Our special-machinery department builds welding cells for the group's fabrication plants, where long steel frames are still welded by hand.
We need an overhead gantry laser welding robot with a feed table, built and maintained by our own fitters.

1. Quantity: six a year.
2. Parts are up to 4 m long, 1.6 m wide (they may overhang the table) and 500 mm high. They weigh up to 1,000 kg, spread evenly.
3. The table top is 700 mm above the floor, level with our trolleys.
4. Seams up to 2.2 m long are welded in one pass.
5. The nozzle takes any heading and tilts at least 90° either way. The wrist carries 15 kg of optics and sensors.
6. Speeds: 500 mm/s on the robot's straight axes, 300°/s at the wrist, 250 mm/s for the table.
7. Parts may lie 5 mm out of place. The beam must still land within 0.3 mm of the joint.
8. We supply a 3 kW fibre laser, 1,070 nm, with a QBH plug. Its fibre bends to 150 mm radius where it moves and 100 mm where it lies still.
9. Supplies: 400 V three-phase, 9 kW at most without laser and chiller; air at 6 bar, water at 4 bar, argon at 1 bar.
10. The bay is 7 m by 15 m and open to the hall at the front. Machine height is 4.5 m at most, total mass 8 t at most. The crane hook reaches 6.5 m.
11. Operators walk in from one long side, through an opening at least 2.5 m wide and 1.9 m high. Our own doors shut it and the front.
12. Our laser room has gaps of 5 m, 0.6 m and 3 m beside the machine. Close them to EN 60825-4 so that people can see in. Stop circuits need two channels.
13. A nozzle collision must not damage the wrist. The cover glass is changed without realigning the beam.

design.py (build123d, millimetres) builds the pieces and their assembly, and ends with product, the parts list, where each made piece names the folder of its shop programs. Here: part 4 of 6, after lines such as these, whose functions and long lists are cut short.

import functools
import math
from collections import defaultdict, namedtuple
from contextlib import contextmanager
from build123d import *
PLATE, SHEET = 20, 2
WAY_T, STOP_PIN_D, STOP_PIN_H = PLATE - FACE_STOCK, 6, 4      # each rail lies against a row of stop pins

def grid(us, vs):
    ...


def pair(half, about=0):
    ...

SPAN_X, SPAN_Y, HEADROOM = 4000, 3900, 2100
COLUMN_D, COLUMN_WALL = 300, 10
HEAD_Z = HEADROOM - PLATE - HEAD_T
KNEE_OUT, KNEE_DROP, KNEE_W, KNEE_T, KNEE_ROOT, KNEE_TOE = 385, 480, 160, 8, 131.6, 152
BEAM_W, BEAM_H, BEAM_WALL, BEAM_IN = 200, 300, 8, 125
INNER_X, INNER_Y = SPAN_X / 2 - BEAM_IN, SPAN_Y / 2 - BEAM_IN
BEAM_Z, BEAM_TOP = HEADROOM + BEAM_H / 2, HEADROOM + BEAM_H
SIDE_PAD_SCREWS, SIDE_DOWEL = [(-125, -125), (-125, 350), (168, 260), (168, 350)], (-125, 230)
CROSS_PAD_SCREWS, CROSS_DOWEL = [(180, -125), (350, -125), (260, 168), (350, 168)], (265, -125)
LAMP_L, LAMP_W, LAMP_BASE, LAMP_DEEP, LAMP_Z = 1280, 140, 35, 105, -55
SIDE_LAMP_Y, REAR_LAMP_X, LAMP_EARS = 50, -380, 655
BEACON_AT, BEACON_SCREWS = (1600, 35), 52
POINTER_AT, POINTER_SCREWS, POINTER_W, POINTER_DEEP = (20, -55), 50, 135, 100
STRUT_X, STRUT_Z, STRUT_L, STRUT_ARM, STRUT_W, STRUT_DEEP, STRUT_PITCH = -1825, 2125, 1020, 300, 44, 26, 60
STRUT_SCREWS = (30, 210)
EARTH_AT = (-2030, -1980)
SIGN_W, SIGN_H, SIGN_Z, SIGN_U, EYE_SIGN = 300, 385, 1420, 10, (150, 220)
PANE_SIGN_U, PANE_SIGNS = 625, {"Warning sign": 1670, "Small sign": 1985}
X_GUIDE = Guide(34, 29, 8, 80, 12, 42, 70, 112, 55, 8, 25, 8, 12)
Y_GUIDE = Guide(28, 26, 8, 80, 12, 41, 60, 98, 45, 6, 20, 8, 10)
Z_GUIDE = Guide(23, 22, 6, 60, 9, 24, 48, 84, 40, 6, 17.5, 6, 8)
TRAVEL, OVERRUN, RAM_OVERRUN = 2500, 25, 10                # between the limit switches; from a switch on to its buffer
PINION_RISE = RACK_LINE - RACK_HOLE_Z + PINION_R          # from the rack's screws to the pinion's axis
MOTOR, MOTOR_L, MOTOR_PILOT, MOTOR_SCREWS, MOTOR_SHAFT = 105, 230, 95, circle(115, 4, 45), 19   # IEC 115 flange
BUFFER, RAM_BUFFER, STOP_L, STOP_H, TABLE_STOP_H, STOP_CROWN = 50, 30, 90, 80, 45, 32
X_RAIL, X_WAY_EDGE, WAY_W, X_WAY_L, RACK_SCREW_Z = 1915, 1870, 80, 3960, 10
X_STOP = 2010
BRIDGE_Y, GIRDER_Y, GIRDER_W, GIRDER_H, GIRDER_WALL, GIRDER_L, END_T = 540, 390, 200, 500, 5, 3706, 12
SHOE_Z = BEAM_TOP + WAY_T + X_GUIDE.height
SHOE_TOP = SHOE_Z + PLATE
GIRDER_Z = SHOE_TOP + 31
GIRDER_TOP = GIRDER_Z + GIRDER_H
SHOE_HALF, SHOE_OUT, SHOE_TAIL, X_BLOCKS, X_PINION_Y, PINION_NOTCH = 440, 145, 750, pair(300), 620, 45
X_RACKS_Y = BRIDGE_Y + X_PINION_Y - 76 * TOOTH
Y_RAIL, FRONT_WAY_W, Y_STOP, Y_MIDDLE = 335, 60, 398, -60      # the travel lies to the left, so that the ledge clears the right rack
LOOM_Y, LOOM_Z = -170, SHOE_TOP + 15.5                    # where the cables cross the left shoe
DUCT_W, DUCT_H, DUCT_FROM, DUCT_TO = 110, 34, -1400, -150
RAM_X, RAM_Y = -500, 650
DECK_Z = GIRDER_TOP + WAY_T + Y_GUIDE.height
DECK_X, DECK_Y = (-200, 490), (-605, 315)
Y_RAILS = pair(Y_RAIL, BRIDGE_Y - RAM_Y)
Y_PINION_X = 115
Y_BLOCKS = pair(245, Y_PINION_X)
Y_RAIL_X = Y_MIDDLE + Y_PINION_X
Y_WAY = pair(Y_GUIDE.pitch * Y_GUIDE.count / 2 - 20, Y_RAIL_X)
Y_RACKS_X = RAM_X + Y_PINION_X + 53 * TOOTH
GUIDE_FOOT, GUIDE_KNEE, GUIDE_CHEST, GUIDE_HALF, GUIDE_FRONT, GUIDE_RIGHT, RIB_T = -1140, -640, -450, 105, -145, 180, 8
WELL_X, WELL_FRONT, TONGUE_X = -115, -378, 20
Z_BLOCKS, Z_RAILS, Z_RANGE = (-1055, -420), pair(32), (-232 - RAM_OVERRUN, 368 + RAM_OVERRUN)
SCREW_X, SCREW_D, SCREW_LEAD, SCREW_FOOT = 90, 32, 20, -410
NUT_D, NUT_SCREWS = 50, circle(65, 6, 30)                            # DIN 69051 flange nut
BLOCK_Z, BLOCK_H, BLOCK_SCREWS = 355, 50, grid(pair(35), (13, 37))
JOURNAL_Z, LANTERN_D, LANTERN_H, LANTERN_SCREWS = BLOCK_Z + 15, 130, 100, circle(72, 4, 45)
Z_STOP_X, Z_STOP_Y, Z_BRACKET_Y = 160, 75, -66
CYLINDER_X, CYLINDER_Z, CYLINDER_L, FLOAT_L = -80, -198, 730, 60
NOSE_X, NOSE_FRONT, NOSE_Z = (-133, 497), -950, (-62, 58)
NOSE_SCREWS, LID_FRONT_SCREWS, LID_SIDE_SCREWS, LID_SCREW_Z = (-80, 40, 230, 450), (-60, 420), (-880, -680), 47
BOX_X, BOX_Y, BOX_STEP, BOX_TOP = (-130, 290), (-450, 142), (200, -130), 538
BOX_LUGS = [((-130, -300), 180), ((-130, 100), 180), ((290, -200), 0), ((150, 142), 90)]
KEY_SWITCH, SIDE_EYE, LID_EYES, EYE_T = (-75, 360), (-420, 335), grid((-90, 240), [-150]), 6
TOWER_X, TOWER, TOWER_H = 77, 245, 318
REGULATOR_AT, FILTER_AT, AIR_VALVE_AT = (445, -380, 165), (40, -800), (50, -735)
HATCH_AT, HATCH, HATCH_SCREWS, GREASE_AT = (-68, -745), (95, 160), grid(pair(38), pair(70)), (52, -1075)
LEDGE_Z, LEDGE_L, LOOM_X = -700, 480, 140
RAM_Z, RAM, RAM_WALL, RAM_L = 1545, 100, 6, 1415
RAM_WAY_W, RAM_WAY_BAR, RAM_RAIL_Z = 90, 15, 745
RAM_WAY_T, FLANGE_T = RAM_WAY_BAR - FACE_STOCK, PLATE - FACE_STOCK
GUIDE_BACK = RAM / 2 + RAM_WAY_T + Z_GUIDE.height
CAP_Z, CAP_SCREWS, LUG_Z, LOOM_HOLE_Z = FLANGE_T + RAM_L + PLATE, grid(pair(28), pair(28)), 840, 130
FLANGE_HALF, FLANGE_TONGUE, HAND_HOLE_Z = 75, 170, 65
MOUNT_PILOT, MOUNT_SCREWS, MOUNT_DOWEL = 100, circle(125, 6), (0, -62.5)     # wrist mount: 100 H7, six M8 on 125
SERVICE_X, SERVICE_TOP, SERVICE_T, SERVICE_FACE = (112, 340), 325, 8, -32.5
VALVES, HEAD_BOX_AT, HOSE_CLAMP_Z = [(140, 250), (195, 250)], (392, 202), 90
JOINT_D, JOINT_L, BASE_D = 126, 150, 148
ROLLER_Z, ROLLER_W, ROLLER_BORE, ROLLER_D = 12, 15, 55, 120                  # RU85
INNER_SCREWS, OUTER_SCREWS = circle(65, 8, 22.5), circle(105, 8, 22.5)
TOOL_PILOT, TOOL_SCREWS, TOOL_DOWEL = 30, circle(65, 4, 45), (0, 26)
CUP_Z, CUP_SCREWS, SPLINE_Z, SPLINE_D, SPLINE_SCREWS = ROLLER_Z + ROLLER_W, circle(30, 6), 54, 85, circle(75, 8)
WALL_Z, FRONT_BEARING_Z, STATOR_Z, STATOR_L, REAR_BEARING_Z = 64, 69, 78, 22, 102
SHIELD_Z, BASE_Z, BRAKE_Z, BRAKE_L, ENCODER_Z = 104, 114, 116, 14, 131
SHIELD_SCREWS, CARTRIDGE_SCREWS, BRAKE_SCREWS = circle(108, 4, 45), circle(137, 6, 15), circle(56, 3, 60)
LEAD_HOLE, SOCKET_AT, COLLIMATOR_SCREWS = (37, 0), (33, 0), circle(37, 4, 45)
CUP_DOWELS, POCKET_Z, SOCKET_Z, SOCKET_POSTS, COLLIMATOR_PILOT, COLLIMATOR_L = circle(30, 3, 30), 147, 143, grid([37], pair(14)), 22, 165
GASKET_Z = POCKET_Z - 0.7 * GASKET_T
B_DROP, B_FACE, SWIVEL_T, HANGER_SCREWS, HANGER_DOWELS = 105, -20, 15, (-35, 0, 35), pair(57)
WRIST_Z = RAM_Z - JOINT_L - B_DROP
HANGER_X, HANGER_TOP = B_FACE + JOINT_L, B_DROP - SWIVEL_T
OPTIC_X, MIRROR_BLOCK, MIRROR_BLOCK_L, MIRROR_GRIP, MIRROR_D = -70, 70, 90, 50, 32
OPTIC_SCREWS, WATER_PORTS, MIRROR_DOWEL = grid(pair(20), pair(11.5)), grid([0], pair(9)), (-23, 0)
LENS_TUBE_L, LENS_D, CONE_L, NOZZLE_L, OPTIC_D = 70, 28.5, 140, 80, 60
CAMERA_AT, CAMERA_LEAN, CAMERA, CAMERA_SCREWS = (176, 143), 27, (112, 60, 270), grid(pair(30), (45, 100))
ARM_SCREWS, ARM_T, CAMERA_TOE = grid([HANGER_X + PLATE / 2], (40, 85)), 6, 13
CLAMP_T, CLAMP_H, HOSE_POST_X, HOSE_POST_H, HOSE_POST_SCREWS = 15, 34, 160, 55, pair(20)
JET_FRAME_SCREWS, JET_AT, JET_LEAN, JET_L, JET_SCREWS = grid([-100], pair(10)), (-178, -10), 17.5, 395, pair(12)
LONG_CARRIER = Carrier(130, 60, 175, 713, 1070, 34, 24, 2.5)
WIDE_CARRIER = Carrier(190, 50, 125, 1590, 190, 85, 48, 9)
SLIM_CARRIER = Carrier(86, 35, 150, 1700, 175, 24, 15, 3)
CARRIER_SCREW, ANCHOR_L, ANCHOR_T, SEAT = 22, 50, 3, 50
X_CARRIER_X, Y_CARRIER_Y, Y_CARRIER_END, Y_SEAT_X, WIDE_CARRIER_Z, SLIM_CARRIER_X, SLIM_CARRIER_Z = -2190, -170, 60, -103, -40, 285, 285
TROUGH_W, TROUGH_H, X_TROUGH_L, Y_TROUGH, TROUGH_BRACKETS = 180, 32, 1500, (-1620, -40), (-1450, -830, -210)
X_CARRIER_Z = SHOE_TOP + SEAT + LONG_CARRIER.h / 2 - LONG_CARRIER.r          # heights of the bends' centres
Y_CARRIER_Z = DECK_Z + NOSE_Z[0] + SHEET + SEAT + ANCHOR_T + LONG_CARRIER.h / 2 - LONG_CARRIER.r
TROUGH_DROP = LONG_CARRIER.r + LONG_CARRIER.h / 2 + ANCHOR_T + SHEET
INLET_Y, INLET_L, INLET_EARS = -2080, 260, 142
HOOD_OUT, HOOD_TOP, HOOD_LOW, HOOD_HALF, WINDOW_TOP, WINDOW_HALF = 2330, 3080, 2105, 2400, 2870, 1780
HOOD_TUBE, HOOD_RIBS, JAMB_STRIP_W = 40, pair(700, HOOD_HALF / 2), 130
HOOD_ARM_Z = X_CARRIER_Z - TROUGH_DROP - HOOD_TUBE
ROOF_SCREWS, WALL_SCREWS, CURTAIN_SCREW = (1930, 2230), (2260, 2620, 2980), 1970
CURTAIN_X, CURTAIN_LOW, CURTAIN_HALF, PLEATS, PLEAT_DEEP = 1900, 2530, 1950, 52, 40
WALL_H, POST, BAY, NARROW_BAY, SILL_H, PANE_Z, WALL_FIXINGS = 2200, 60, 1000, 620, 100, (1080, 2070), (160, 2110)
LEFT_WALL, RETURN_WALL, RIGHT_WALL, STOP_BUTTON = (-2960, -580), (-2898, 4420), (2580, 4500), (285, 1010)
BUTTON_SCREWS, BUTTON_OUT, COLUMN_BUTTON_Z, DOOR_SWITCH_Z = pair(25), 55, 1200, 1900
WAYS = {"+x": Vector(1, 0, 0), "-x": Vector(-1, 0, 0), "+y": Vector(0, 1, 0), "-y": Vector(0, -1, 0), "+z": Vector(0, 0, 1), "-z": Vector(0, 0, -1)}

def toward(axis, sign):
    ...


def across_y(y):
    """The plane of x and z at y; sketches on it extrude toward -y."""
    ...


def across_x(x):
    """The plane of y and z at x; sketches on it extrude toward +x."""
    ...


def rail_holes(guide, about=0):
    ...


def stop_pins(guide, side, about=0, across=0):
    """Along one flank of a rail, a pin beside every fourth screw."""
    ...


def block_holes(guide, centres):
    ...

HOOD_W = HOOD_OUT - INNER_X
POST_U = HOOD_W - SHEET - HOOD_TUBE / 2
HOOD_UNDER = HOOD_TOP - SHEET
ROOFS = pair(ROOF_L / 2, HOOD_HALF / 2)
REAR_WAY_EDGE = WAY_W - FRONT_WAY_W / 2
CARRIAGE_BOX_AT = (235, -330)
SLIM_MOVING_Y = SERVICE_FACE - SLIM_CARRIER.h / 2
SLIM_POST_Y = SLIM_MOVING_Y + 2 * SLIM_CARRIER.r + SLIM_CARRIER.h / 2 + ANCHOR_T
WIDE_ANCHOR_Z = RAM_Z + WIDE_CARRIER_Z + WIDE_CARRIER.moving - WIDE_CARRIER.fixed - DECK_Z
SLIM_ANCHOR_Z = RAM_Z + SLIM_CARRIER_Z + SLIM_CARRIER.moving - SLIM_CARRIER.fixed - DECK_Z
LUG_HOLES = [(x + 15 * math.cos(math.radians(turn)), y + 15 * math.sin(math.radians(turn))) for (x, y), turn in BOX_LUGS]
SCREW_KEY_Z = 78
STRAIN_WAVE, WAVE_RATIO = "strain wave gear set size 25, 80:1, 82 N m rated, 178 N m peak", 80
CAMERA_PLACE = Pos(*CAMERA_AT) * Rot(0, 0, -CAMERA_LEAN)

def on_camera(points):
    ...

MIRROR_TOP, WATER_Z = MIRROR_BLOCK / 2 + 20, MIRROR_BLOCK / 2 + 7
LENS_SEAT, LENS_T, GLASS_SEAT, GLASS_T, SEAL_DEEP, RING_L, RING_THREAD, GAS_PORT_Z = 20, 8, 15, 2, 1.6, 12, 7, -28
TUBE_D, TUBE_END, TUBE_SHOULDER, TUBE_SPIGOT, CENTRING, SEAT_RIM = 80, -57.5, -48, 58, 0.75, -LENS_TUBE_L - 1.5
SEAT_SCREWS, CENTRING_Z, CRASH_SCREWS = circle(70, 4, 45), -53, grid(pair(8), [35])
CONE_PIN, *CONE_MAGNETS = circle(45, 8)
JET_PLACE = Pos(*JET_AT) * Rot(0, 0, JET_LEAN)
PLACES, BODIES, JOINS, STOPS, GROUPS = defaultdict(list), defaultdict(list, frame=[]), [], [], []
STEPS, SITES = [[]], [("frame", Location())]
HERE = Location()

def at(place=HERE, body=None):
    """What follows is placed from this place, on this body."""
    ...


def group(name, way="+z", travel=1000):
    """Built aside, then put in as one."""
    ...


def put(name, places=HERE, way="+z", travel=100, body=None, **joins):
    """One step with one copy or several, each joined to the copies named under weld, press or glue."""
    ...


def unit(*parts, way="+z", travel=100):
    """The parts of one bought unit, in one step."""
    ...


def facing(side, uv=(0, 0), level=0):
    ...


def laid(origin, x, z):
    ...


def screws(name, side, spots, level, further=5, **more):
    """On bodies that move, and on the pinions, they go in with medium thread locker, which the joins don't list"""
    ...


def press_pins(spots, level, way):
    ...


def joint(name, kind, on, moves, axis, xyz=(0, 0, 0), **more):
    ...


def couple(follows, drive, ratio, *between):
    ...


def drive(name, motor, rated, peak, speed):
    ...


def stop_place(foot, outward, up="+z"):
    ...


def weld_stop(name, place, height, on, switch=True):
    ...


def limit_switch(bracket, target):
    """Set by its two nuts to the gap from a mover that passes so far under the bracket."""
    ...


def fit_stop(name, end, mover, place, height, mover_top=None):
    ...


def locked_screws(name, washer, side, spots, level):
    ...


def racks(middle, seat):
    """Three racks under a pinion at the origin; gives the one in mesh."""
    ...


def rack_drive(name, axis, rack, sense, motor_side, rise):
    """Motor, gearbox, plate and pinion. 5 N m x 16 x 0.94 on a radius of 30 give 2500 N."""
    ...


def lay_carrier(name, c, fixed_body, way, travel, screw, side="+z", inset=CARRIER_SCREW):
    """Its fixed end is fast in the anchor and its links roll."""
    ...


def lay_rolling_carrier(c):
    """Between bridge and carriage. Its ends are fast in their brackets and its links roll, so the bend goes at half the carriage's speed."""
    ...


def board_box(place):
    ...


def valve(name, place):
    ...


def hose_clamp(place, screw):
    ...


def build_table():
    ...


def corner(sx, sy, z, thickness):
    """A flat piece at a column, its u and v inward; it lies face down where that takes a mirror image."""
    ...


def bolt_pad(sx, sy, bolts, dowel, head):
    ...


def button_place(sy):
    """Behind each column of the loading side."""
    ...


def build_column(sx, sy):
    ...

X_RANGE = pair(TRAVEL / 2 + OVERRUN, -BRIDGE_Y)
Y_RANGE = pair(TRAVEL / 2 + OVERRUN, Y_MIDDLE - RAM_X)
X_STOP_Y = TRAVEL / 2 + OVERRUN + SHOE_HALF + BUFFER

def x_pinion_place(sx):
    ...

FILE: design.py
def hood_place(sx):
    return Pos(sx * INNER_X, 0, 0) * Rot(0, 0, 90 - 90 * sx)


def build_portal():
    heads = {(sx, sy): build_column(sx, sy) for sx, sy in grid((-1, 1), (-1, 1))}
    stops = {(sx, sy): stop_place((sx * X_STOP, sy * X_STOP_Y, BEAM_TOP), (0, sy, 0)) for sx, sy in heads}
    for sx, side in ((-1, "Left"), (1, "Right")):
        x = sx * (INNER_X + BEAM_W / 2)
        with group("side beam", travel=300):
            beam = put(side + " beam", Pos(x, 0, BEAM_Z))
            put("Side pad", [corner(sx, sy, HEADROOM - PLATE, PLATE) for sy in (-1, 1)], "-z", weld=beam)
            put(side + " way", Pos(sx * X_RAIL, 0, BEAM_TOP), weld=beam)
            outriggers = []
            for sy in (-1, 1):
                weld_stop("Bridge stop", stops[sx, sy], STOP_H, beam, sx < 0)
                put("Beam cap", laid((x, sy * (INNER_Y + BEAM_W), BEAM_Z), (-sy, 0, 0), (0, sy, 0)), toward("y", sy), weld=beam)
                for y in HOOD_RIBS[::sy]:
                    with at(Pos(0, sy * y) * hood_place(sx)):
                        outriggers.append(put("Hood outrigger", Pos(0, 0, HOOD_ARM_Z + HOOD_TUBE / 2), "+x", weld=beam))
                        post = put("Hood post", Pos(POST_U, 0, HOOD_ARM_Z), "+x", weld=outriggers[-1])
                        put("Hood rafter", Pos(0, 0, HOOD_UNDER - HOOD_TUBE / 2), "-x", weld=post)
            if sx < 0:
                for name, under in (("Inlet trough", outriggers[:1]), ("Hood trough", [*outriggers[1:3], "Inlet trough-1"]), ("End trough", [outriggers[3], "Hood trough-1"])):
                    put(name, Pos(X_CARRIER_X, 0, X_CARRIER_Z - TROUGH_DROP) * Rot(0, 0, 90), "+y", 3 * X_TROUGH_L, weld=under)
        for sy in (-1, 1):
            bolt_pad(sx, sy, SIDE_PAD_SCREWS, SIDE_DOWEL, heads[sx, sy])
    for sy, name in ((-1, "Front beam"), (1, "Rear beam")):
        with group("cross beam", toward("y", sy), 700):
            put("Cross pad", [corner(sx, sy, HEADROOM - PLATE, PLATE) for sx in (-1, 1)], "-z", weld=put(name, Pos(0, sy * (INNER_Y + BEAM_W / 2), BEAM_Z)))
        for sx in (-1, 1):
            bolt_pad(sx, sy, CROSS_PAD_SCREWS, CROSS_DOWEL, heads[sx, sy])

    in_mesh = {}
    for k, sx in enumerate((-1, 1), 1):
        way = "Left way-1" if sx < 0 else "Right way-1"
        with at(Pos(sx * X_RAIL, 0, BEAM_TOP + WAY_T) * Rot(0, 0, 90)):
            press_pins(stop_pins(X_GUIDE, sx), 0, way)
            put("Bridge rail")
            screws("Cap screw M8x30", "+z", grid(rail_holes(X_GUIDE), [0]), X_GUIDE.rail_h - X_GUIDE.sunk, 120)
            for y in X_BLOCKS:
                put("Bridge block", Pos(BRIDGE_Y + y, 0), "+x", 2000, "bridge")
        with at(x_pinion_place(sx)):
            in_mesh[sx] = racks(sx * (BRIDGE_Y + X_PINION_Y - X_RACKS_Y), way)
        for sy, end in zip((-1, 1), X_RANGE):
            fit_stop("X bridge", end, f"Bridge shoe-{k}", stops[sx, sy], STOP_H, SHOE_TOP - BEAM_TOP if sx < 0 else None)
    with at(Pos(*EARTH_AT, BEAM_TOP)):
        put("Earth lug", travel=30)
        screws("Cap screw M8x12", "+z", [(0, 0)], 1.5)
    return in_mesh


Y_PINION_PLACE = Pos(RAM_X + Y_PINION_X, BRIDGE_Y + Y_RAIL + REAR_WAY_EDGE, GIRDER_TOP + RACK_SCREW_Z + PINION_RISE) * Rot(0, 0, 180)


def build_bridge(x_racks):
    stops = [stop_place((RAM_X + end + edge + s * BUFFER, BRIDGE_Y + Y_STOP, GIRDER_TOP), (s, 0, 0)) for s, end, edge in zip((-1, 1), Y_RANGE, DECK_X)]
    with at(body="bridge"):
        with group("bridge", [(0, 450, 0), (0, 0, 1000)]):          # lowered between the hoods' rafters, then pushed onto the blocks
            with at(Pos(0, BRIDGE_Y)):
                end = lambda s: laid((s * GIRDER_L / 2 - END_T * (s < 0), 0, SHOE_TOP), "+y", "+x")
                ends = {-1: put("Bridge end", end(-1))}
                girders = put("Girder", [Pos(0, y, GIRDER_Z + GIRDER_H / 2) for y in pair(GIRDER_Y)], "+x", weld=ends[-1])
                ends[1] = put("Bridge end", end(1), "+x", weld=girders)
                shoes = [put("Bridge shoe", laid((s * X_RAIL, 0, SHOE_Z + PLATE * (s < 0)), (s, 0, 0), (0, 0, s)), "-z", weld=ends[s]) for s in (-1, 1)]
                arm = put("Carrier arm", Pos(-X_RAIL - SHOE_OUT, 0, SHOE_TOP - 10), "-x", weld=shoes[0])
                put("Carrier seat", Pos(X_CARRIER_X, CARRIER_SCREW, SHOE_TOP + SEAT / 2) * Rot(0, 0, 90), weld=arm)
                for name, y, girder in zip(("Front way", "Rear way"), pair(Y_RAIL), girders):
                    put(name, Pos(0, y, GIRDER_TOP), weld=girder)
                for stop in stops:
                    weld_stop("Carriage stop", Pos(0, -BRIDGE_Y) * stop, STOP_H, girders[1])
                floor = Y_CARRIER_Z - TROUGH_DROP
                brackets = put("Trough bracket", [laid((x, -GIRDER_Y - GIRDER_W / 2, floor), "+y", "+x") for x in TROUGH_BRACKETS], "-y", weld=girders[0])
                put("Bridge trough", Pos(0, Y_CARRIER_Y - BRIDGE_Y, floor), weld=brackets)
                put("Cable duct", Pos(DUCT_FROM, -GIRDER_Y, GIRDER_Z), "-z", weld=girders[0])
                put("Loom grommet", Pos(-GIRDER_L / 2, LOOM_Y, SHOE_TOP), "-x", glue=ends[-1])
                for s, way in ((-1, "Front way-1"), (1, "Rear way-1")):
                    with at(Pos(0, s * Y_RAIL, GIRDER_TOP + WAY_T)):
                        press_pins(stop_pins(Y_GUIDE, s, Y_RAIL_X), 0, way)
                        put("Carriage rail", Pos(Y_RAIL_X, 0))
                        screws("Cap screw M8x25", "+z", grid(rail_holes(Y_GUIDE, Y_RAIL_X), [0]), Y_GUIDE.rail_h - Y_GUIDE.sunk)
            with at(Y_PINION_PLACE):
                y_rack = racks(RAM_X + Y_PINION_X - Y_RACKS_X, "Rear way-1")
        for x in pair(X_RAIL):      # shoes, platform and guide back are bedded on their blocks with foil shims, which aren't drawn
            screws("Cap screw M8x30", "+z", block_holes(X_GUIDE, [(x, BRIDGE_Y + y) for y in X_BLOCKS]), SHOE_TOP)
        for x, y in grid(Y_BLOCKS[::-1], pair(Y_RAIL, BRIDGE_Y)):
            put("Carriage block", Pos(RAM_X + x, y, GIRDER_TOP + WAY_T), "-x", RAM_X + x - Y_WAY[0] + Y_GUIDE.block_l, "carriage")
        for stop, end in zip(stops, Y_RANGE):
            fit_stop("Y carriage", end, "Platform-1", stop, STOP_H, DECK_Z + PLATE - GIRDER_TOP)
        joint("X bridge", "slide", "frame", "bridge", "+y", (0, BRIDGE_Y, SHOE_Z), range=X_RANGE)
        for sx, name in ((-1, "left X"), (1, "right X")):
            with at(x_pinion_place(sx)) as place:
                rack_drive(name, "X bridge", x_racks[sx], -sx, -sx, SHOE_Z + PLATE / 2 - place.position.Z)
        with at(Pos(X_CARRIER_X, BRIDGE_Y + LONG_CARRIER.moving, X_CARRIER_Z) * Rot(0, 0, -90)):
            lay_carrier("Long", LONG_CARRIER, "frame", "-x", 2500, "Cap screw M6x70")
    return y_rack


def build_ram():
    with at(Pos(0, 0, RAM_Z - DECK_Z), "ram"):
        with group("ram", "-z", 1200):
            flange = put("Ram flange")
            tube = put("Ram tube", weld=flange)
            put("Ram plug", Pos(0, 0, CAP_Z - PLATE), weld=tube)
            put("Balance lug", Pos(CYLINDER_X, 0, LUG_Z), "-x", weld=tube)
            put("Service plate", across_y(SERVICE_FACE + SERVICE_T), weld=flange)
            with at(laid((0, RAM / 2, RAM_RAIL_Z), "+z", "+y")):
                way = put("Ram way", weld=tube)
                for side, y in zip((1, -1), Z_RAILS):
                    press_pins(stop_pins(Z_GUIDE, side, across=y), RAM_WAY_T, way)
                put("Ram rail", [Pos(0, y, RAM_WAY_T) for y in Z_RAILS])
                screws("Cap screw M6x25", "+z", grid(rail_holes(Z_GUIDE), Z_RAILS), RAM_WAY_T + Z_GUIDE.rail_h - Z_GUIDE.sunk)
                for z in Z_BLOCKS:
                    put("Ram block", [Pos(DECK_Z + z - RAM_Z - RAM_RAIL_Z, y, RAM_WAY_T) for y in Z_RAILS], "+x", 1100, "carriage")
            put("Rod coupler", Pos(CYLINDER_X, 0, LUG_Z + 15), [(0, 0, 30), (-100, 0, 0)])


def build_z_drive(cap_top):
    with at(Pos(SCREW_X, 0)):
        spindle, nut = unit(("Ball screw", Pos(0, 0, JOURNAL_Z), "Z screw"), ("Ball nut", Pos(0, 0, cap_top), "ram"), travel=900)
        screws("Cap screw M8x30", "+z", NUT_SCREWS, cap_top + 12, body="ram")
        put("Bearing block", Pos(0, 0, BLOCK_Z), travel=150)
        screws("Cap screw M10x40", "+y", [(x, BLOCK_Z + z) for x, z in BLOCK_SCREWS], GUIDE_BACK + PLATE)
        for z in (JOURNAL_Z, JOURNAL_Z + 15):
            unit(("Screw bearing inner", Pos(0, 0, z), "Z screw"), ("Screw bearing outer", Pos(0, 0, z)))
        with at(Pos(0, 0, JOURNAL_Z), "Z screw"):
            put("Lock nut", Pos(0, 0, 30))
            put("Coupling key", Pos(0, 0, SCREW_KEY_Z), "+x", 20)
            put("Coupling", Pos(0, 0, 60))
        with at(Pos(0, 0, BLOCK_Z + BLOCK_H)):
            put("Lantern", travel=150)
            screws("Cap screw M8x80", "+z", LANTERN_SCREWS, LANTERN_H - 35)
            with at(laid((0, 0, LANTERN_H), "+x", "-z")):
                motor = unit(("Servo motor",), ("Servo rotor", HERE, "Z screw"), way="-z")
                screws("Cap screw M8x25", "-z", MOTOR_SCREWS, -12)
        joint("Z screw", "hinge", "carriage", "Z screw", "+z", (0, 0, JOURNAL_Z))
    unit(("Balance cylinder", Pos(CYLINDER_X, 0, CYLINDER_Z)), ("Balance rod", Pos(CYLINDER_X, 0, RAM_Z + LUG_Z + 15 + FLOAT_L - DECK_Z), "ram"), travel=1200)
    couple("Z screw", "Z ram", -360 / SCREW_LEAD, spindle, nut)
    drive("Z ram", motor, 1400, 4000, 500)                # 5 N m on a lead of 20, at 0.9

def build_carriage(y_rack):
    with at(Pos(RAM_X, RAM_Y, DECK_Z), "carriage"):
        cap = RAM_Z + CAP_Z - DECK_Z
        faces = {1: cap + Z_RANGE[0] - RAM_BUFFER, -1: cap + PLATE + Z_RANGE[1] + RAM_BUFFER}          # of the stops, by the way they look
        brackets = {s: laid((Z_STOP_X, Z_BRACKET_Y, z + s * (RAM_BUFFER + RAM_OVERRUN)), (0, 0, -s), "-y") for s, z in faces.items()}
        with group("carriage", travel=1700):
            deck = put("Platform")
            back = put("Guide back", across_y(GUIDE_BACK + PLATE), "-z", 450, weld=deck)
            left = put("Guide left rib", way="-x", weld=[deck, back])
            put("Cylinder shelf", Pos(CYLINDER_X, 0, CYLINDER_Z - PLATE), "-y", 300, weld=[back, left])
            for s, z in faces.items():
                put("Ram switch bracket", brackets[s], "-y", weld=put("Ram stop", Pos(Z_STOP_X, 0, z - PLATE * (s > 0)), "-y", weld=back))
            right = put("Guide right rib", across_x(GUIDE_HALF - RIB_T), "-y", weld=back)
            put("Guide gusset", across_x(GUIDE_RIGHT), "+x", weld=[deck, back])
            put("Thrust cheek", across_x(GUIDE_RIGHT - 0.5), "+x", 400, weld=[deck, back])
            put("Guide front", across_y(GUIDE_FRONT), "-y", weld=[left, right])
            put("Ledge", Pos(GUIDE_HALF, 0, LEDGE_Z), "+x", weld=right)
            put("Wide anchor post", across_y(WELL_FRONT), "-z", weld=deck)
            put("Slim anchor post", Pos(SLIM_CARRIER_X, 0) * Location(across_y(SLIM_POST_Y + RIB_T)), weld=deck)
            put("Regulator post", Pos(REGULATOR_AT[0], 0) * Location(across_y(REGULATOR_AT[1])), weld=deck)
            build_ram()
            locked_screws("Cap screw M6x30", "Wedge washer", "+y", block_holes(Z_GUIDE, grid(Z_RAILS, Z_BLOCKS)), GUIDE_BACK + PLATE)
            for (s, z), end in zip(faces.items(), Z_RANGE):
                cushion = put("Ram buffer", facing(toward("z", s), (Z_STOP_X, Z_STOP_Y), z), [(0, 0, 120 * s), (0, -900, 0)])
                STOPS.append({"joint": "Z ram", "at": end, "between": ["Ram cap-1", cushion]})
                limit_switch(brackets[s], -Z_BRACKET_Y - RAM / 2)
            put("Ram cap", Pos(0, 0, cap), [(0, 0, 200), (0, -700, 0)], body="ram")
            screws("Cap screw M10x35", "+z", CAP_SCREWS, cap + PLATE, body="ram")
            with at(laid((0, -FLANGE_HALF - WIDE_CARRIER.h / 2 - WIDE_CARRIER.r, WIDE_ANCHOR_Z + WIDE_CARRIER.fixed), "-z", "+y"), "ram"):
                lay_carrier("Wide", WIDE_CARRIER, "carriage", "-x", 2400, "Cap screw M6x60", "-z", PLATE / 2 - WIDE_CARRIER_Z)
            with at(laid((SLIM_CARRIER_X, SLIM_MOVING_Y + SLIM_CARRIER.r, SLIM_ANCHOR_Z + SLIM_CARRIER.fixed), "-z", "-y"), "ram"):
                lay_carrier("Slim", SLIM_CARRIER, "carriage", "-x", 1800, "Cap screw M6x45")
            build_z_drive(cap + PLATE)
            for name, (x, z) in (("Air filter", FILTER_AT), ("Solenoid valve", AIR_VALVE_AT)):
                valve(name, laid((x, GUIDE_FRONT - 5, z), "+x", "-y"))
            valve("Grease block", laid((GREASE_AT[0], GUIDE_FRONT - 5, GREASE_AT[1]), "+z", "-y"))
            with at(laid((HATCH_AT[0], GUIDE_FRONT - 5, HATCH_AT[1]), "+x", "-y")):
                put("Guide hatch")
                screws("Button screw M5x8", "+z", HATCH_SCREWS, SHEET)
            valve("Balance regulator", laid(Vector(REGULATOR_AT) - (0, RIB_T, 0), "+x", "-y"))
            board_box(Pos(*CARRIAGE_BOX_AT, PLATE))
        locked_screws("Cap screw M8x30", "Lock washer", "+z", block_holes(Y_GUIDE, grid(Y_BLOCKS, Y_RAILS)), PLATE)
        joint("Y carriage", "slide", "bridge", "carriage", "+x", range=Y_RANGE)
        joint("Z ram", "slide", "carriage", "ram", "+z", (0, 0, sum(Z_BLOCKS) / 2), range=Z_RANGE)

        seat = Vector(Y_SEAT_X, Y_CARRIER_Y - RAM_Y, NOSE_Z[0] + SHEET + SEAT)
        with group("nose", "-y", 400):
            tray = put("Nose tray")
            put("Nose seat", Pos(seat - (0, 0, SEAT / 2)), weld=tray)
            screws("Weld nut", "+y", grid(LID_FRONT_SCREWS, [LID_SCREW_Z]), NOSE_FRONT + SHEET, weld=tray)
            screws("Weld nut", "-x", grid(LID_SIDE_SCREWS, [LID_SCREW_Z]), NOSE_X[1] - SHEET, weld=tray)
        screws("Button screw M6x12", "-y", grid(NOSE_SCREWS, [PLATE / 2]), DECK_Y[0] - SHEET)
        lay_rolling_carrier(LONG_CARRIER)
        with group("carriage cover", travel=800):
            front = put("Box front")
            back = put("Box back", weld=front)
            for (x, y), turn in BOX_LUGS:
                put("Box lug", Pos(x, y, PLATE) * Rot(0, 0, turn), "-z", weld=back if turn == 90 else front)
            lid = put("Box lid", Pos(0, 0, BOX_TOP), weld=[front, back])
            put("Lifting eye", laid((BOX_X[0], *SIDE_EYE), "-x", "+y"), "-x", weld=front)
            put("Lifting eye", [laid((*xy, BOX_TOP + SHEET), "+z", "+y") for xy in LID_EYES], weld=lid)
            with at(Pos(TOWER_X, 0, BOX_TOP + SHEET)):
                first = put("Tower half", Rot(0, 0, 90), weld=lid)
                put("Tower lid", Pos(0, 0, TOWER_H), weld=[first, put("Tower half", Rot(0, 0, -90), weld=[lid, first])])
            screws("Key switch", "-y", [KEY_SWITCH], BOX_Y[0])
            screws("Panel nut", "+y", [KEY_SWITCH], BOX_Y[0] + SHEET)
        screws("Cap screw M5x10", "+z", LUG_HOLES, PLATE + 3)
        put("Nose lid")
        screws("Button screw M4x8", "-y", grid(LID_FRONT_SCREWS, [LID_SCREW_Z]), NOSE_FRONT - SHEET)
        screws("Button screw M4x8", "+x", grid(LID_SIDE_SCREWS, [LID_SCREW_Z]), NOSE_X[1] + SHEET)
    with at(Y_PINION_PLACE, "carriage") as place:
        rack_drive("Y", "Y carriage", y_rack, -1, 1, DECK_Z + PLATE / 2 - place.position.Z)

    with at(Pos(RAM_X, RAM_Y, RAM_Z), "ram"):
        for x, z in VALVES:
            valve("Solenoid valve", laid((x, SERVICE_FACE, z), "+z", "-y"))
        hose_clamp(Pos(SLIM_CARRIER_X, SERVICE_FACE, HOSE_CLAMP_Z - CLAMP_T / 2), "Cap screw M6x40")
        board_box(laid((HEAD_BOX_AT[0], SERVICE_FACE, HEAD_BOX_AT[1]), "+x", "-y"))


def cartridge(name, output, limit):
    """One wrist joint. The base is screwed to its link first, and the cartridge, wired and tested, to the base. 1.43 N m x 80 x 0.7 give 80 N m."""
    body, rotor = SITES[-1][0], name[0] + " rotor"
    up = lambda z: Pos(0, 0, z)
    put("Dowel 6x16", Pos(*MOUNT_DOWEL, JOINT_L - 6), "-z", 20, press="Ram flange-1" if body == "ram" else "Hanger-1")
    with group("joint base", "-z", 40):
        put("Liner seal", up(POCKET_Z), "-z", press=put("Joint base"))
    screws("Cap screw M8x30", "-z", MOUNT_SCREWS, BASE_Z + 17, 40)
    with group("cartridge", "-z", 60):
        housing = put("Joint housing")
        stator = put("Joint stator", up(STATOR_Z), glue=housing)
        with group("rotor", travel=100):
            shaft = put("Rotor shaft", body=rotor)
            magnets = put("Joint rotor", up(STATOR_Z + 2), body=rotor, glue=shaft)
            for z, way in ((FRONT_BEARING_Z, "-z"), (REAR_BEARING_Z, "+z")):
                inner, outer = unit(("Rotor bearing inner", up(z), rotor), ("Rotor bearing outer", up(z)), way=way)
                JOINS.append([inner, shaft, "press"])
        put("Joint shield", press=outer)
        screws("Cap screw M5x12", "+z", SHIELD_SCREWS, BASE_Z - 6)
        unit(("Brake magnet", up(BRAKE_Z)), ("Brake disc", up(BRAKE_Z + 2.1), rotor))
        JOINS.append([unit(("Encoder ring", up(ENCODER_Z), rotor), ("Encoder head", up(BRAKE_Z + BRAKE_L)))[0], shaft, "glue"])
        screws("Cap screw M3x30", "+z", BRAKE_SCREWS, BRAKE_Z + BRAKE_L + 9)
        socket = put("Joint socket")
        screws("Cap screw M3x35", "+z", SOCKET_POSTS, SOCKET_Z)
        put("Socket gasket", Pos(*SOCKET_AT, GASKET_Z), glue=socket)
        put("Circular spline", up(SPLINE_Z), "-z")
        screws("Cap screw M4x20", "-z", SPLINE_SCREWS, SPLINE_Z)
        wave = put("Wave generator", up(SPLINE_Z), "-z", body=rotor, glue=shaft)
        with at(body=output), group("output", "-z", 170):
            flange = put("Output flange")
            put("Dowel 5x12", Pos(*TOOL_DOWEL, -6), "-z", press=flange)
            unit(("Roller ring inner", up(ROLLER_Z)), ("Roller ring outer", up(ROLLER_Z), body))
            screws("Cap screw M5x16", "-z", INNER_SCREWS, 6)
            put("Dowel 5x12", [Pos(*uv, CUP_Z - 6) for uv in CUP_DOWELS], press=flange)
            cup = put("Flexspline")
            screws("Cap screw M5x16", "+z", CUP_SCREWS, CUP_Z + 6)
            put("Joint liner", glue=flange)
        with group("seal", "-z", 60):
            put("Lip seal", up(ROLLER_Z - 5), press=put("Seal ring"))
        screws("Cap screw M5x30", "-z", OUTER_SCREWS, ROLLER_Z - 6)
    screws("Cap screw M5x20", "-z", CARTRIDGE_SCREWS, SHIELD_Z, JOINT_L)
    joint(name, "hinge", body, output, "+z", (0, 0, ROLLER_Z + ROLLER_W / 2), range=pair(limit))
    joint(rotor, "hinge", body, rotor, "+z", (0, 0, STATOR_Z))
    couple(rotor, name, -WAVE_RATIO, wave, cup)
    drive(name, [stator, magnets], 80, 120, 300)


WRIST = Pos(RAM_X, RAM_Y, WRIST_Z)
C_PLACE, B_PLACE = Pos(0, 0, B_DROP), Location(across_x(B_FACE))
ARM_PLACE = Rot(CAMERA_TOE, 0, 0) * Location(across_y(-FLANGE_HALF))


def build_wrist():
    half = MIRROR_BLOCK / 2
    with at(WRIST * C_PLACE, "ram"):
        cartridge("C swivel", "swivel", 180)
    with at(WRIST, "swivel"):
        with group("yoke", "-z", 50):
            hanger = put("Hanger", across_x(HANGER_X))
            put("Dowel 6x16", [Pos(HANGER_X + PLATE / 2, y, HANGER_TOP - 9) for y in HANGER_DOWELS], press=hanger)
            put("Swivel plate", Pos(0, 0, HANGER_TOP))
            screws("Cap screw M8x30", "+z", grid([HANGER_X + PLATE / 2], HANGER_SCREWS), B_DROP)
            put("Hose post", Pos(0, 0, B_DROP) * Location(across_x(HOSE_POST_X)))
            screws("Cap screw M6x25", "-z", grid([HOSE_POST_X + CLAMP_T / 2], HOSE_POST_SCREWS), HANGER_TOP)
            hose_clamp(laid((HOSE_POST_X, 0, B_DROP + HOSE_POST_H), "-y", "+x"), "Cap screw M6x45")
        screws("Cap screw M6x25", "-z", TOOL_SCREWS, HANGER_TOP)
        with at(B_PLACE):
            cartridge("B tilt", "head", 135)
            put("Collimator", Pos(0, 0, JOINT_L + 4))
            screws("Cap screw M3x12", "+z", COLLIMATOR_SCREWS, JOINT_L + 9)
        with at(ARM_PLACE):
            put("Camera arm", travel=30)
            screws("Sunk screw M6x16", "+z", ARM_SCREWS, ARM_T)
            put("Seam camera", Pos(0, 0, ARM_T) * CAMERA_PLACE)
            screws("Cap screw M5x16", "-z", on_camera(CAMERA_SCREWS), 0)
    with at(WRIST, "head"):
        with at(Pos(OPTIC_X, 0)), group("optic", "-x", 100):
            put("Dowel 5x12", Pos(*MIRROR_DOWEL, half - 6), press=put("Mirror block"))
            put("Mirror")
            screws("Cap screw M4x30", "+z", OPTIC_SCREWS, MIRROR_TOP)
            screws("Hose fitting", "+z", WATER_PORTS, MIRROR_TOP)
            with at(Pos(0, 0, -half)):
                put("Lens tube", way="-z")
                screws("Cap screw M4x50", "-z", OPTIC_SCREWS, -40)
                put("Lens", Pos(0, 0, -LENS_SEAT - LENS_T), "-z")
                put("Optic ring", Pos(0, 0, -LENS_SEAT - LENS_T - RING_L), "-z")
                seat = put("Cone seat", way="-z")
                locked_screws("Cap screw M3x30", "Washer M3", "-z", SEAT_SCREWS, SEAT_RIM)
                for side in ("+x", "-x", "+y", "-y"):
                    screws("Set screw M5x10", side, [(0, CENTRING_Z)], sum(WAYS[side]) * (TUBE_SPIGOT / 2 + 10))
                put("Crash switch", Pos(0, 0, SEAT_RIM), "-z")
                screws("Cap screw M3x16", "-z", CRASH_SCREWS, SEAT_RIM - 10)
            with at(Pos(0, 0, -half - LENS_TUBE_L)), group("gas cone", "-z", 30):
                cone = put("Gas cone")
                put("Dowel 5x12", Pos(*CONE_PIN, -9.5), press=cone)
                put("Cone magnet", [Pos(*uv, -5) for uv in CONE_MAGNETS], glue=cone, magnet=seat)
                put("Glass seal", Pos(0, 0, -GLASS_SEAT - SEAL_DEEP / 2))
                put("Cover glass", Pos(0, 0, -GLASS_SEAT))
                put("Optic ring", facing("-z", level=GLASS_T + RING_L - GLASS_SEAT))
                screws("Hose fitting", "+y", [(0, GAS_PORT_Z)], OPTIC_D / 2 - 1)
                put("Nozzle", Pos(0, 0, -CONE_L), "-z")
        screws("Cap screw M6x60", "-x", TOOL_SCREWS, B_FACE - MIRROR_GRIP, MIRROR_BLOCK_L)
        with at(across_y(-half)):
            with group("side jet", "-x", 150):
                put("Jet frame")
                with at(JET_PLACE):
                    put("Jet holder", way="-z")
                    screws("Cap screw M5x16", "+z", grid(JET_SCREWS, [0]), ARM_T)
                    put("Side jet", Pos(0, 0, -half), "+y", JET_L, glue="Jet holder-1")
            screws("Cap screw M5x16", "+z", JET_FRAME_SCREWS, ARM_T)


def build_fittings():
    for origin, along, out in (((-INNER_X, SIDE_LAMP_Y), "+y", "+x"), ((INNER_X, SIDE_LAMP_Y), "+y", "-x"), ((REAR_LAMP_X, INNER_Y), "+x", "-y")):
        with at(laid((*origin, BEAM_Z + LAMP_Z), along, out)):
            put("Lamp")
            screws("Button screw M6x12", "+z", grid(pair(LAMP_EARS), [0]), 4)
    with at(laid((-INNER_X, BEACON_AT[0], BEAM_Z + BEACON_AT[1]), "+y", "+x")):
        unit(("Beacon base",), ("Beacon dome",))
        screws("Button screw M6x12", "+z", grid(pair(BEACON_SCREWS), [0]), 4)
    with at(Pos(POINTER_AT[0], -INNER_Y - BEAM_W, BEAM_Z + POINTER_AT[1])):
        put("Pointer bracket", way="-y")
        screws("Button screw M6x12", "-y", grid(pair(POINTER_SCREWS), [22]), -3)
        put("Line pointer", way="-y")
        screws("Cap screw M5x10", "-z", grid(pair(30), [-60]), -3)
    with at(Pos(X_CARRIER_X, INLET_Y, X_CARRIER_Z - TROUGH_DROP + SHEET)):
        put("Connector box", way="-y", travel=400)
        screws("Cap screw M5x12", "+z", grid(pair(65), pair(INLET_EARS)), 3)
        screws("Nut M5", "-z", grid(pair(65), pair(INLET_EARS)), -SHEET)
    for name, dx, s in (("Warning sign", 0, 1), ("Danger sign", -4, -1)):
        put(name, laid((SIGN_U + dx - SPAN_X / 2, -(SPAN_Y + COLUMN_D) / 2 - 5, SIGN_Z + s * (SIGN_H / 2 + 1)), "+x", "-y"), "-y", glue="Sign bar-1")
    put("Goggles sign", laid((SPAN_X / 2 - KNEE_ROOT - EYE_SIGN[0] / 2, -(SPAN_Y + KNEE_W) / 2, HEAD_Z - 175), "+x", "-y"), "-y", glue="Knee cheek-9")


DOOR_POST = (RIGHT_WALL[0], RIGHT_WALL[1] - 3 * BAY)
DOOR_PLACE = Location(laid((DOOR_POST[0] + POST / 2 + BUTTON_OUT, DOOR_POST[1] - 15, DOOR_SWITCH_Z), "+x", "-y"))


def build_stop_circuit():
    put("Button plate", DOOR_PLACE, "+x", weld=f"Wall post-{len(PLACES['Wall post'])}")
    for name, place in (("Stop button", button_place(-1)), ("Stop button", button_place(1)), ("Door switch", DOOR_PLACE)):
        with at(place):
            put(name)
            screws("Button screw M5x12", "-z", grid(BUTTON_SCREWS, [0]), -4, 200)


def build_hoods():
    for sx in (-1, 1):
        with at(hood_place(sx)):
            ribs = [s * y for s in (-1, 1) for y in HOOD_RIBS]
            put("Curtain", Pos(CURTAIN_X - INNER_X, 0, HOOD_UNDER - HOOD_TUBE), "+y", 2 * HOOD_HALF)
            screws("Button screw M5x8", "-z", grid([CURTAIN_SCREW - INNER_X], ribs), HOOD_UNDER - HOOD_TUBE - 3)
            put("Hood wall", [Pos(HOOD_W, y, HOOD_LOW) for y in pair(HOOD_HALF / 2)], "+x")
            screws("Button screw M5x8", "+x", grid(ribs, WALL_SCREWS), HOOD_W)
            for s in (-1, 1):
                with group("hood half", travel=1100):                          # stitch welds
                    inner, outer = ("Front roof", "Rear roof")[::s]
                    roof = put(outer, Pos(0, s * ROOFS[1], HOOD_TOP), toward("y", s), weld=put(inner, Pos(0, s * ROOFS[0], HOOD_TOP)))
                    end = put("Hood end", laid((0, s * (HOOD_HALF - 0.5) + SHEET * (s > 0), HOOD_LOW), "+x", "-y"), toward("y", s), weld=roof)
                    side = put("Rear jamb" if s * sx > 0 else "Front jamb", laid((SHEET * (s < 0), s * WINDOW_HALF, WINDOW_TOP), (0, s, 0), (s, 0, 0)), "-x", weld=[roof, end])
                    if s < 0 < sx:
                        put("Jamb strip", laid((0, -WINDOW_HALF, WINDOW_TOP), "-y", "-x"), "-x", weld=side)
            screws("Button screw M5x8", "+z", grid([x - INNER_X for x in ROOF_SCREWS], ribs), HOOD_TOP)
    with at(Pos(STRUT_X, -INNER_Y - BEAM_W, STRUT_Z)):
        with group("strut", [(0, 0, 20), (0, -500, 0)]):
            upright = put("Strut")
            put("Strut spacer", [Pos(0, 0, z) for z in STRUT_SCREWS], "+y", weld=upright)
            arm = put("Strut arm", laid((STRUT_W / 2, 0, STRUT_L + STRUT_W / 2), "+z", "-x"), weld=upright)
            put("Strut corner", laid((-STRUT_W / 2, 6 - STRUT_DEEP, STRUT_L), "+x", "-y"), "-y", weld=[upright, arm])
        screws("Cap screw M8x35", "-y", grid([0], STRUT_SCREWS), -STRUT_DEEP)


def build_wall(place, bay, sheets):
    kind = "Wall" if bay == BAY else "Narrow"
    with at(place):
        posts = [put("Wall post", Pos(k * bay, 0), weld=put("Post foot", Pos(k * bay, 0))) for k in range(len(sheets) + 1)]
        for k in range(len(sheets)):
            put(kind + " sill", Pos(k * bay, 0, SILL_H / 2), "+y", weld=posts[k:k + 2])
            put(kind + " head", Pos(k * bay, 0, WALL_H - POST / 2), "+y", weld=posts[k:k + 2])
        for k, name in enumerate(sheets):
            with at(Pos(k * bay, POST / 2 + 1.5)):
                sheet = put(name, Plane.XZ, "+y")
                screws("Button screw M5x8", "+y", grid((POST / 4, bay - POST / 4), WALL_FIXINGS), 0)
                glass = put(kind + " pane", across_y(4), "+y", glue=sheet)
                if name == "Button sheet":
                    for plate, z in PANE_SIGNS.items():
                        put(plate, laid((PANE_SIGN_U, 0, z), "+x", "-y"), "-y", glue=glass)
                    with at(laid((STOP_BUTTON[0], -1.5, STOP_BUTTON[1]), "+x", "-y")):
                        put("Stop button")
                        screws("Button screw M5x12", "-z", grid(BUTTON_SCREWS, [0]), -1.5)


build_table()
build_carriage(build_bridge(build_portal()))
build_wrist()
build_fittings()
build_hoods()
build_wall(Pos(*LEFT_WALL) * Rot(0, 0, 90), BAY, ["Wall sheet", "Button sheet", *["Wall sheet"] * 3])
build_wall(Pos(*RETURN_WALL), NARROW_BAY, ["Narrow sheet"])
build_wall(Pos(*RIGHT_WALL) * Rot(0, 0, -90), BAY, ["Wall sheet"] * 3)
build_stop_circuit()


# ------------------------------------------------------------------ cables and hoses

CABLES = []
ORANGE, BLACK, LIGHT, GREEN, OLIVE, BLUE, EARTH = (f"{colour} plastic" for colour in ("#d2691e", "#17181a", "#b9bbb2", "#3f7f72", "#8a8440", "#5b7f9c", "#8fb832"))
CARRIAGE, RAM_FOOT = Pos(RAM_X, RAM_Y, DECK_Z), Pos(RAM_X, RAM_Y, RAM_Z)
Corner = namedtuple("Corner", "body at radius")


def leg(body, place, radius, *corners):
    return [Corner(body, (place * Pos(*xyz)).position, radius) for xyz in corners]


def lane(corners, across, up):
    """A way beside a loom's middle, which keeps its place in the loom through every bend."""
    offset, shifted = Vector(across, 0, up), []
    ways = [(b.at - a.at).normalized() for a, b in zip(corners, corners[1:])]
    for corner, before, after in zip(corners, ways[:1] + ways, ways + ways[-1:]):
        mitre = (before + after).normalized()
        shifted.append(corner._replace(at=corner.at + offset - before * (offset.dot(mitre) / before.dot(mitre))))
        offset -= mitre * (2 * offset.dot(mitre))
    return shifted


def cable(d, finish, corners):
    """A cable along the corners, each of them rounded. Two corners share a run that is too short for both."""
    runs = [b.at - a.at for a, b in zip(corners, corners[1:])]
    wants = [0, *(c.radius * math.tan(math.radians(a.get_angle(b)) / 2) for c, a, b in zip(corners[1:], runs, runs[1:])), 0]
    shares = [run.length / max(a + b, run.length) for run, a, b in zip(runs, wants, wants[1:])]
    marks = [(corners[0].body, corners[0].at, runs[0])]
    for k, (corner, before, after) in enumerate(zip(corners[1:], runs, runs[1:])):
        back = wants[k + 1] * min(shares[k:k + 2])
        marks += [(corner.body, corner.at - before.normalized() * back, before), (corner.body, corner.at + after.normalized() * back, after)]
    marks.append((corners[-1].body, corners[-1].at, runs[-1]))
    marks = [mark for k, mark in enumerate(marks) if not k or (mark[1] - marks[k - 1][1]).length > 1]
    CABLES.append({"d": d, "finish": finish, "through": [[body, [round(v, 1) for v in p], [round(v, 3) for v in way.normalized()]] for body, p, way in marks]})
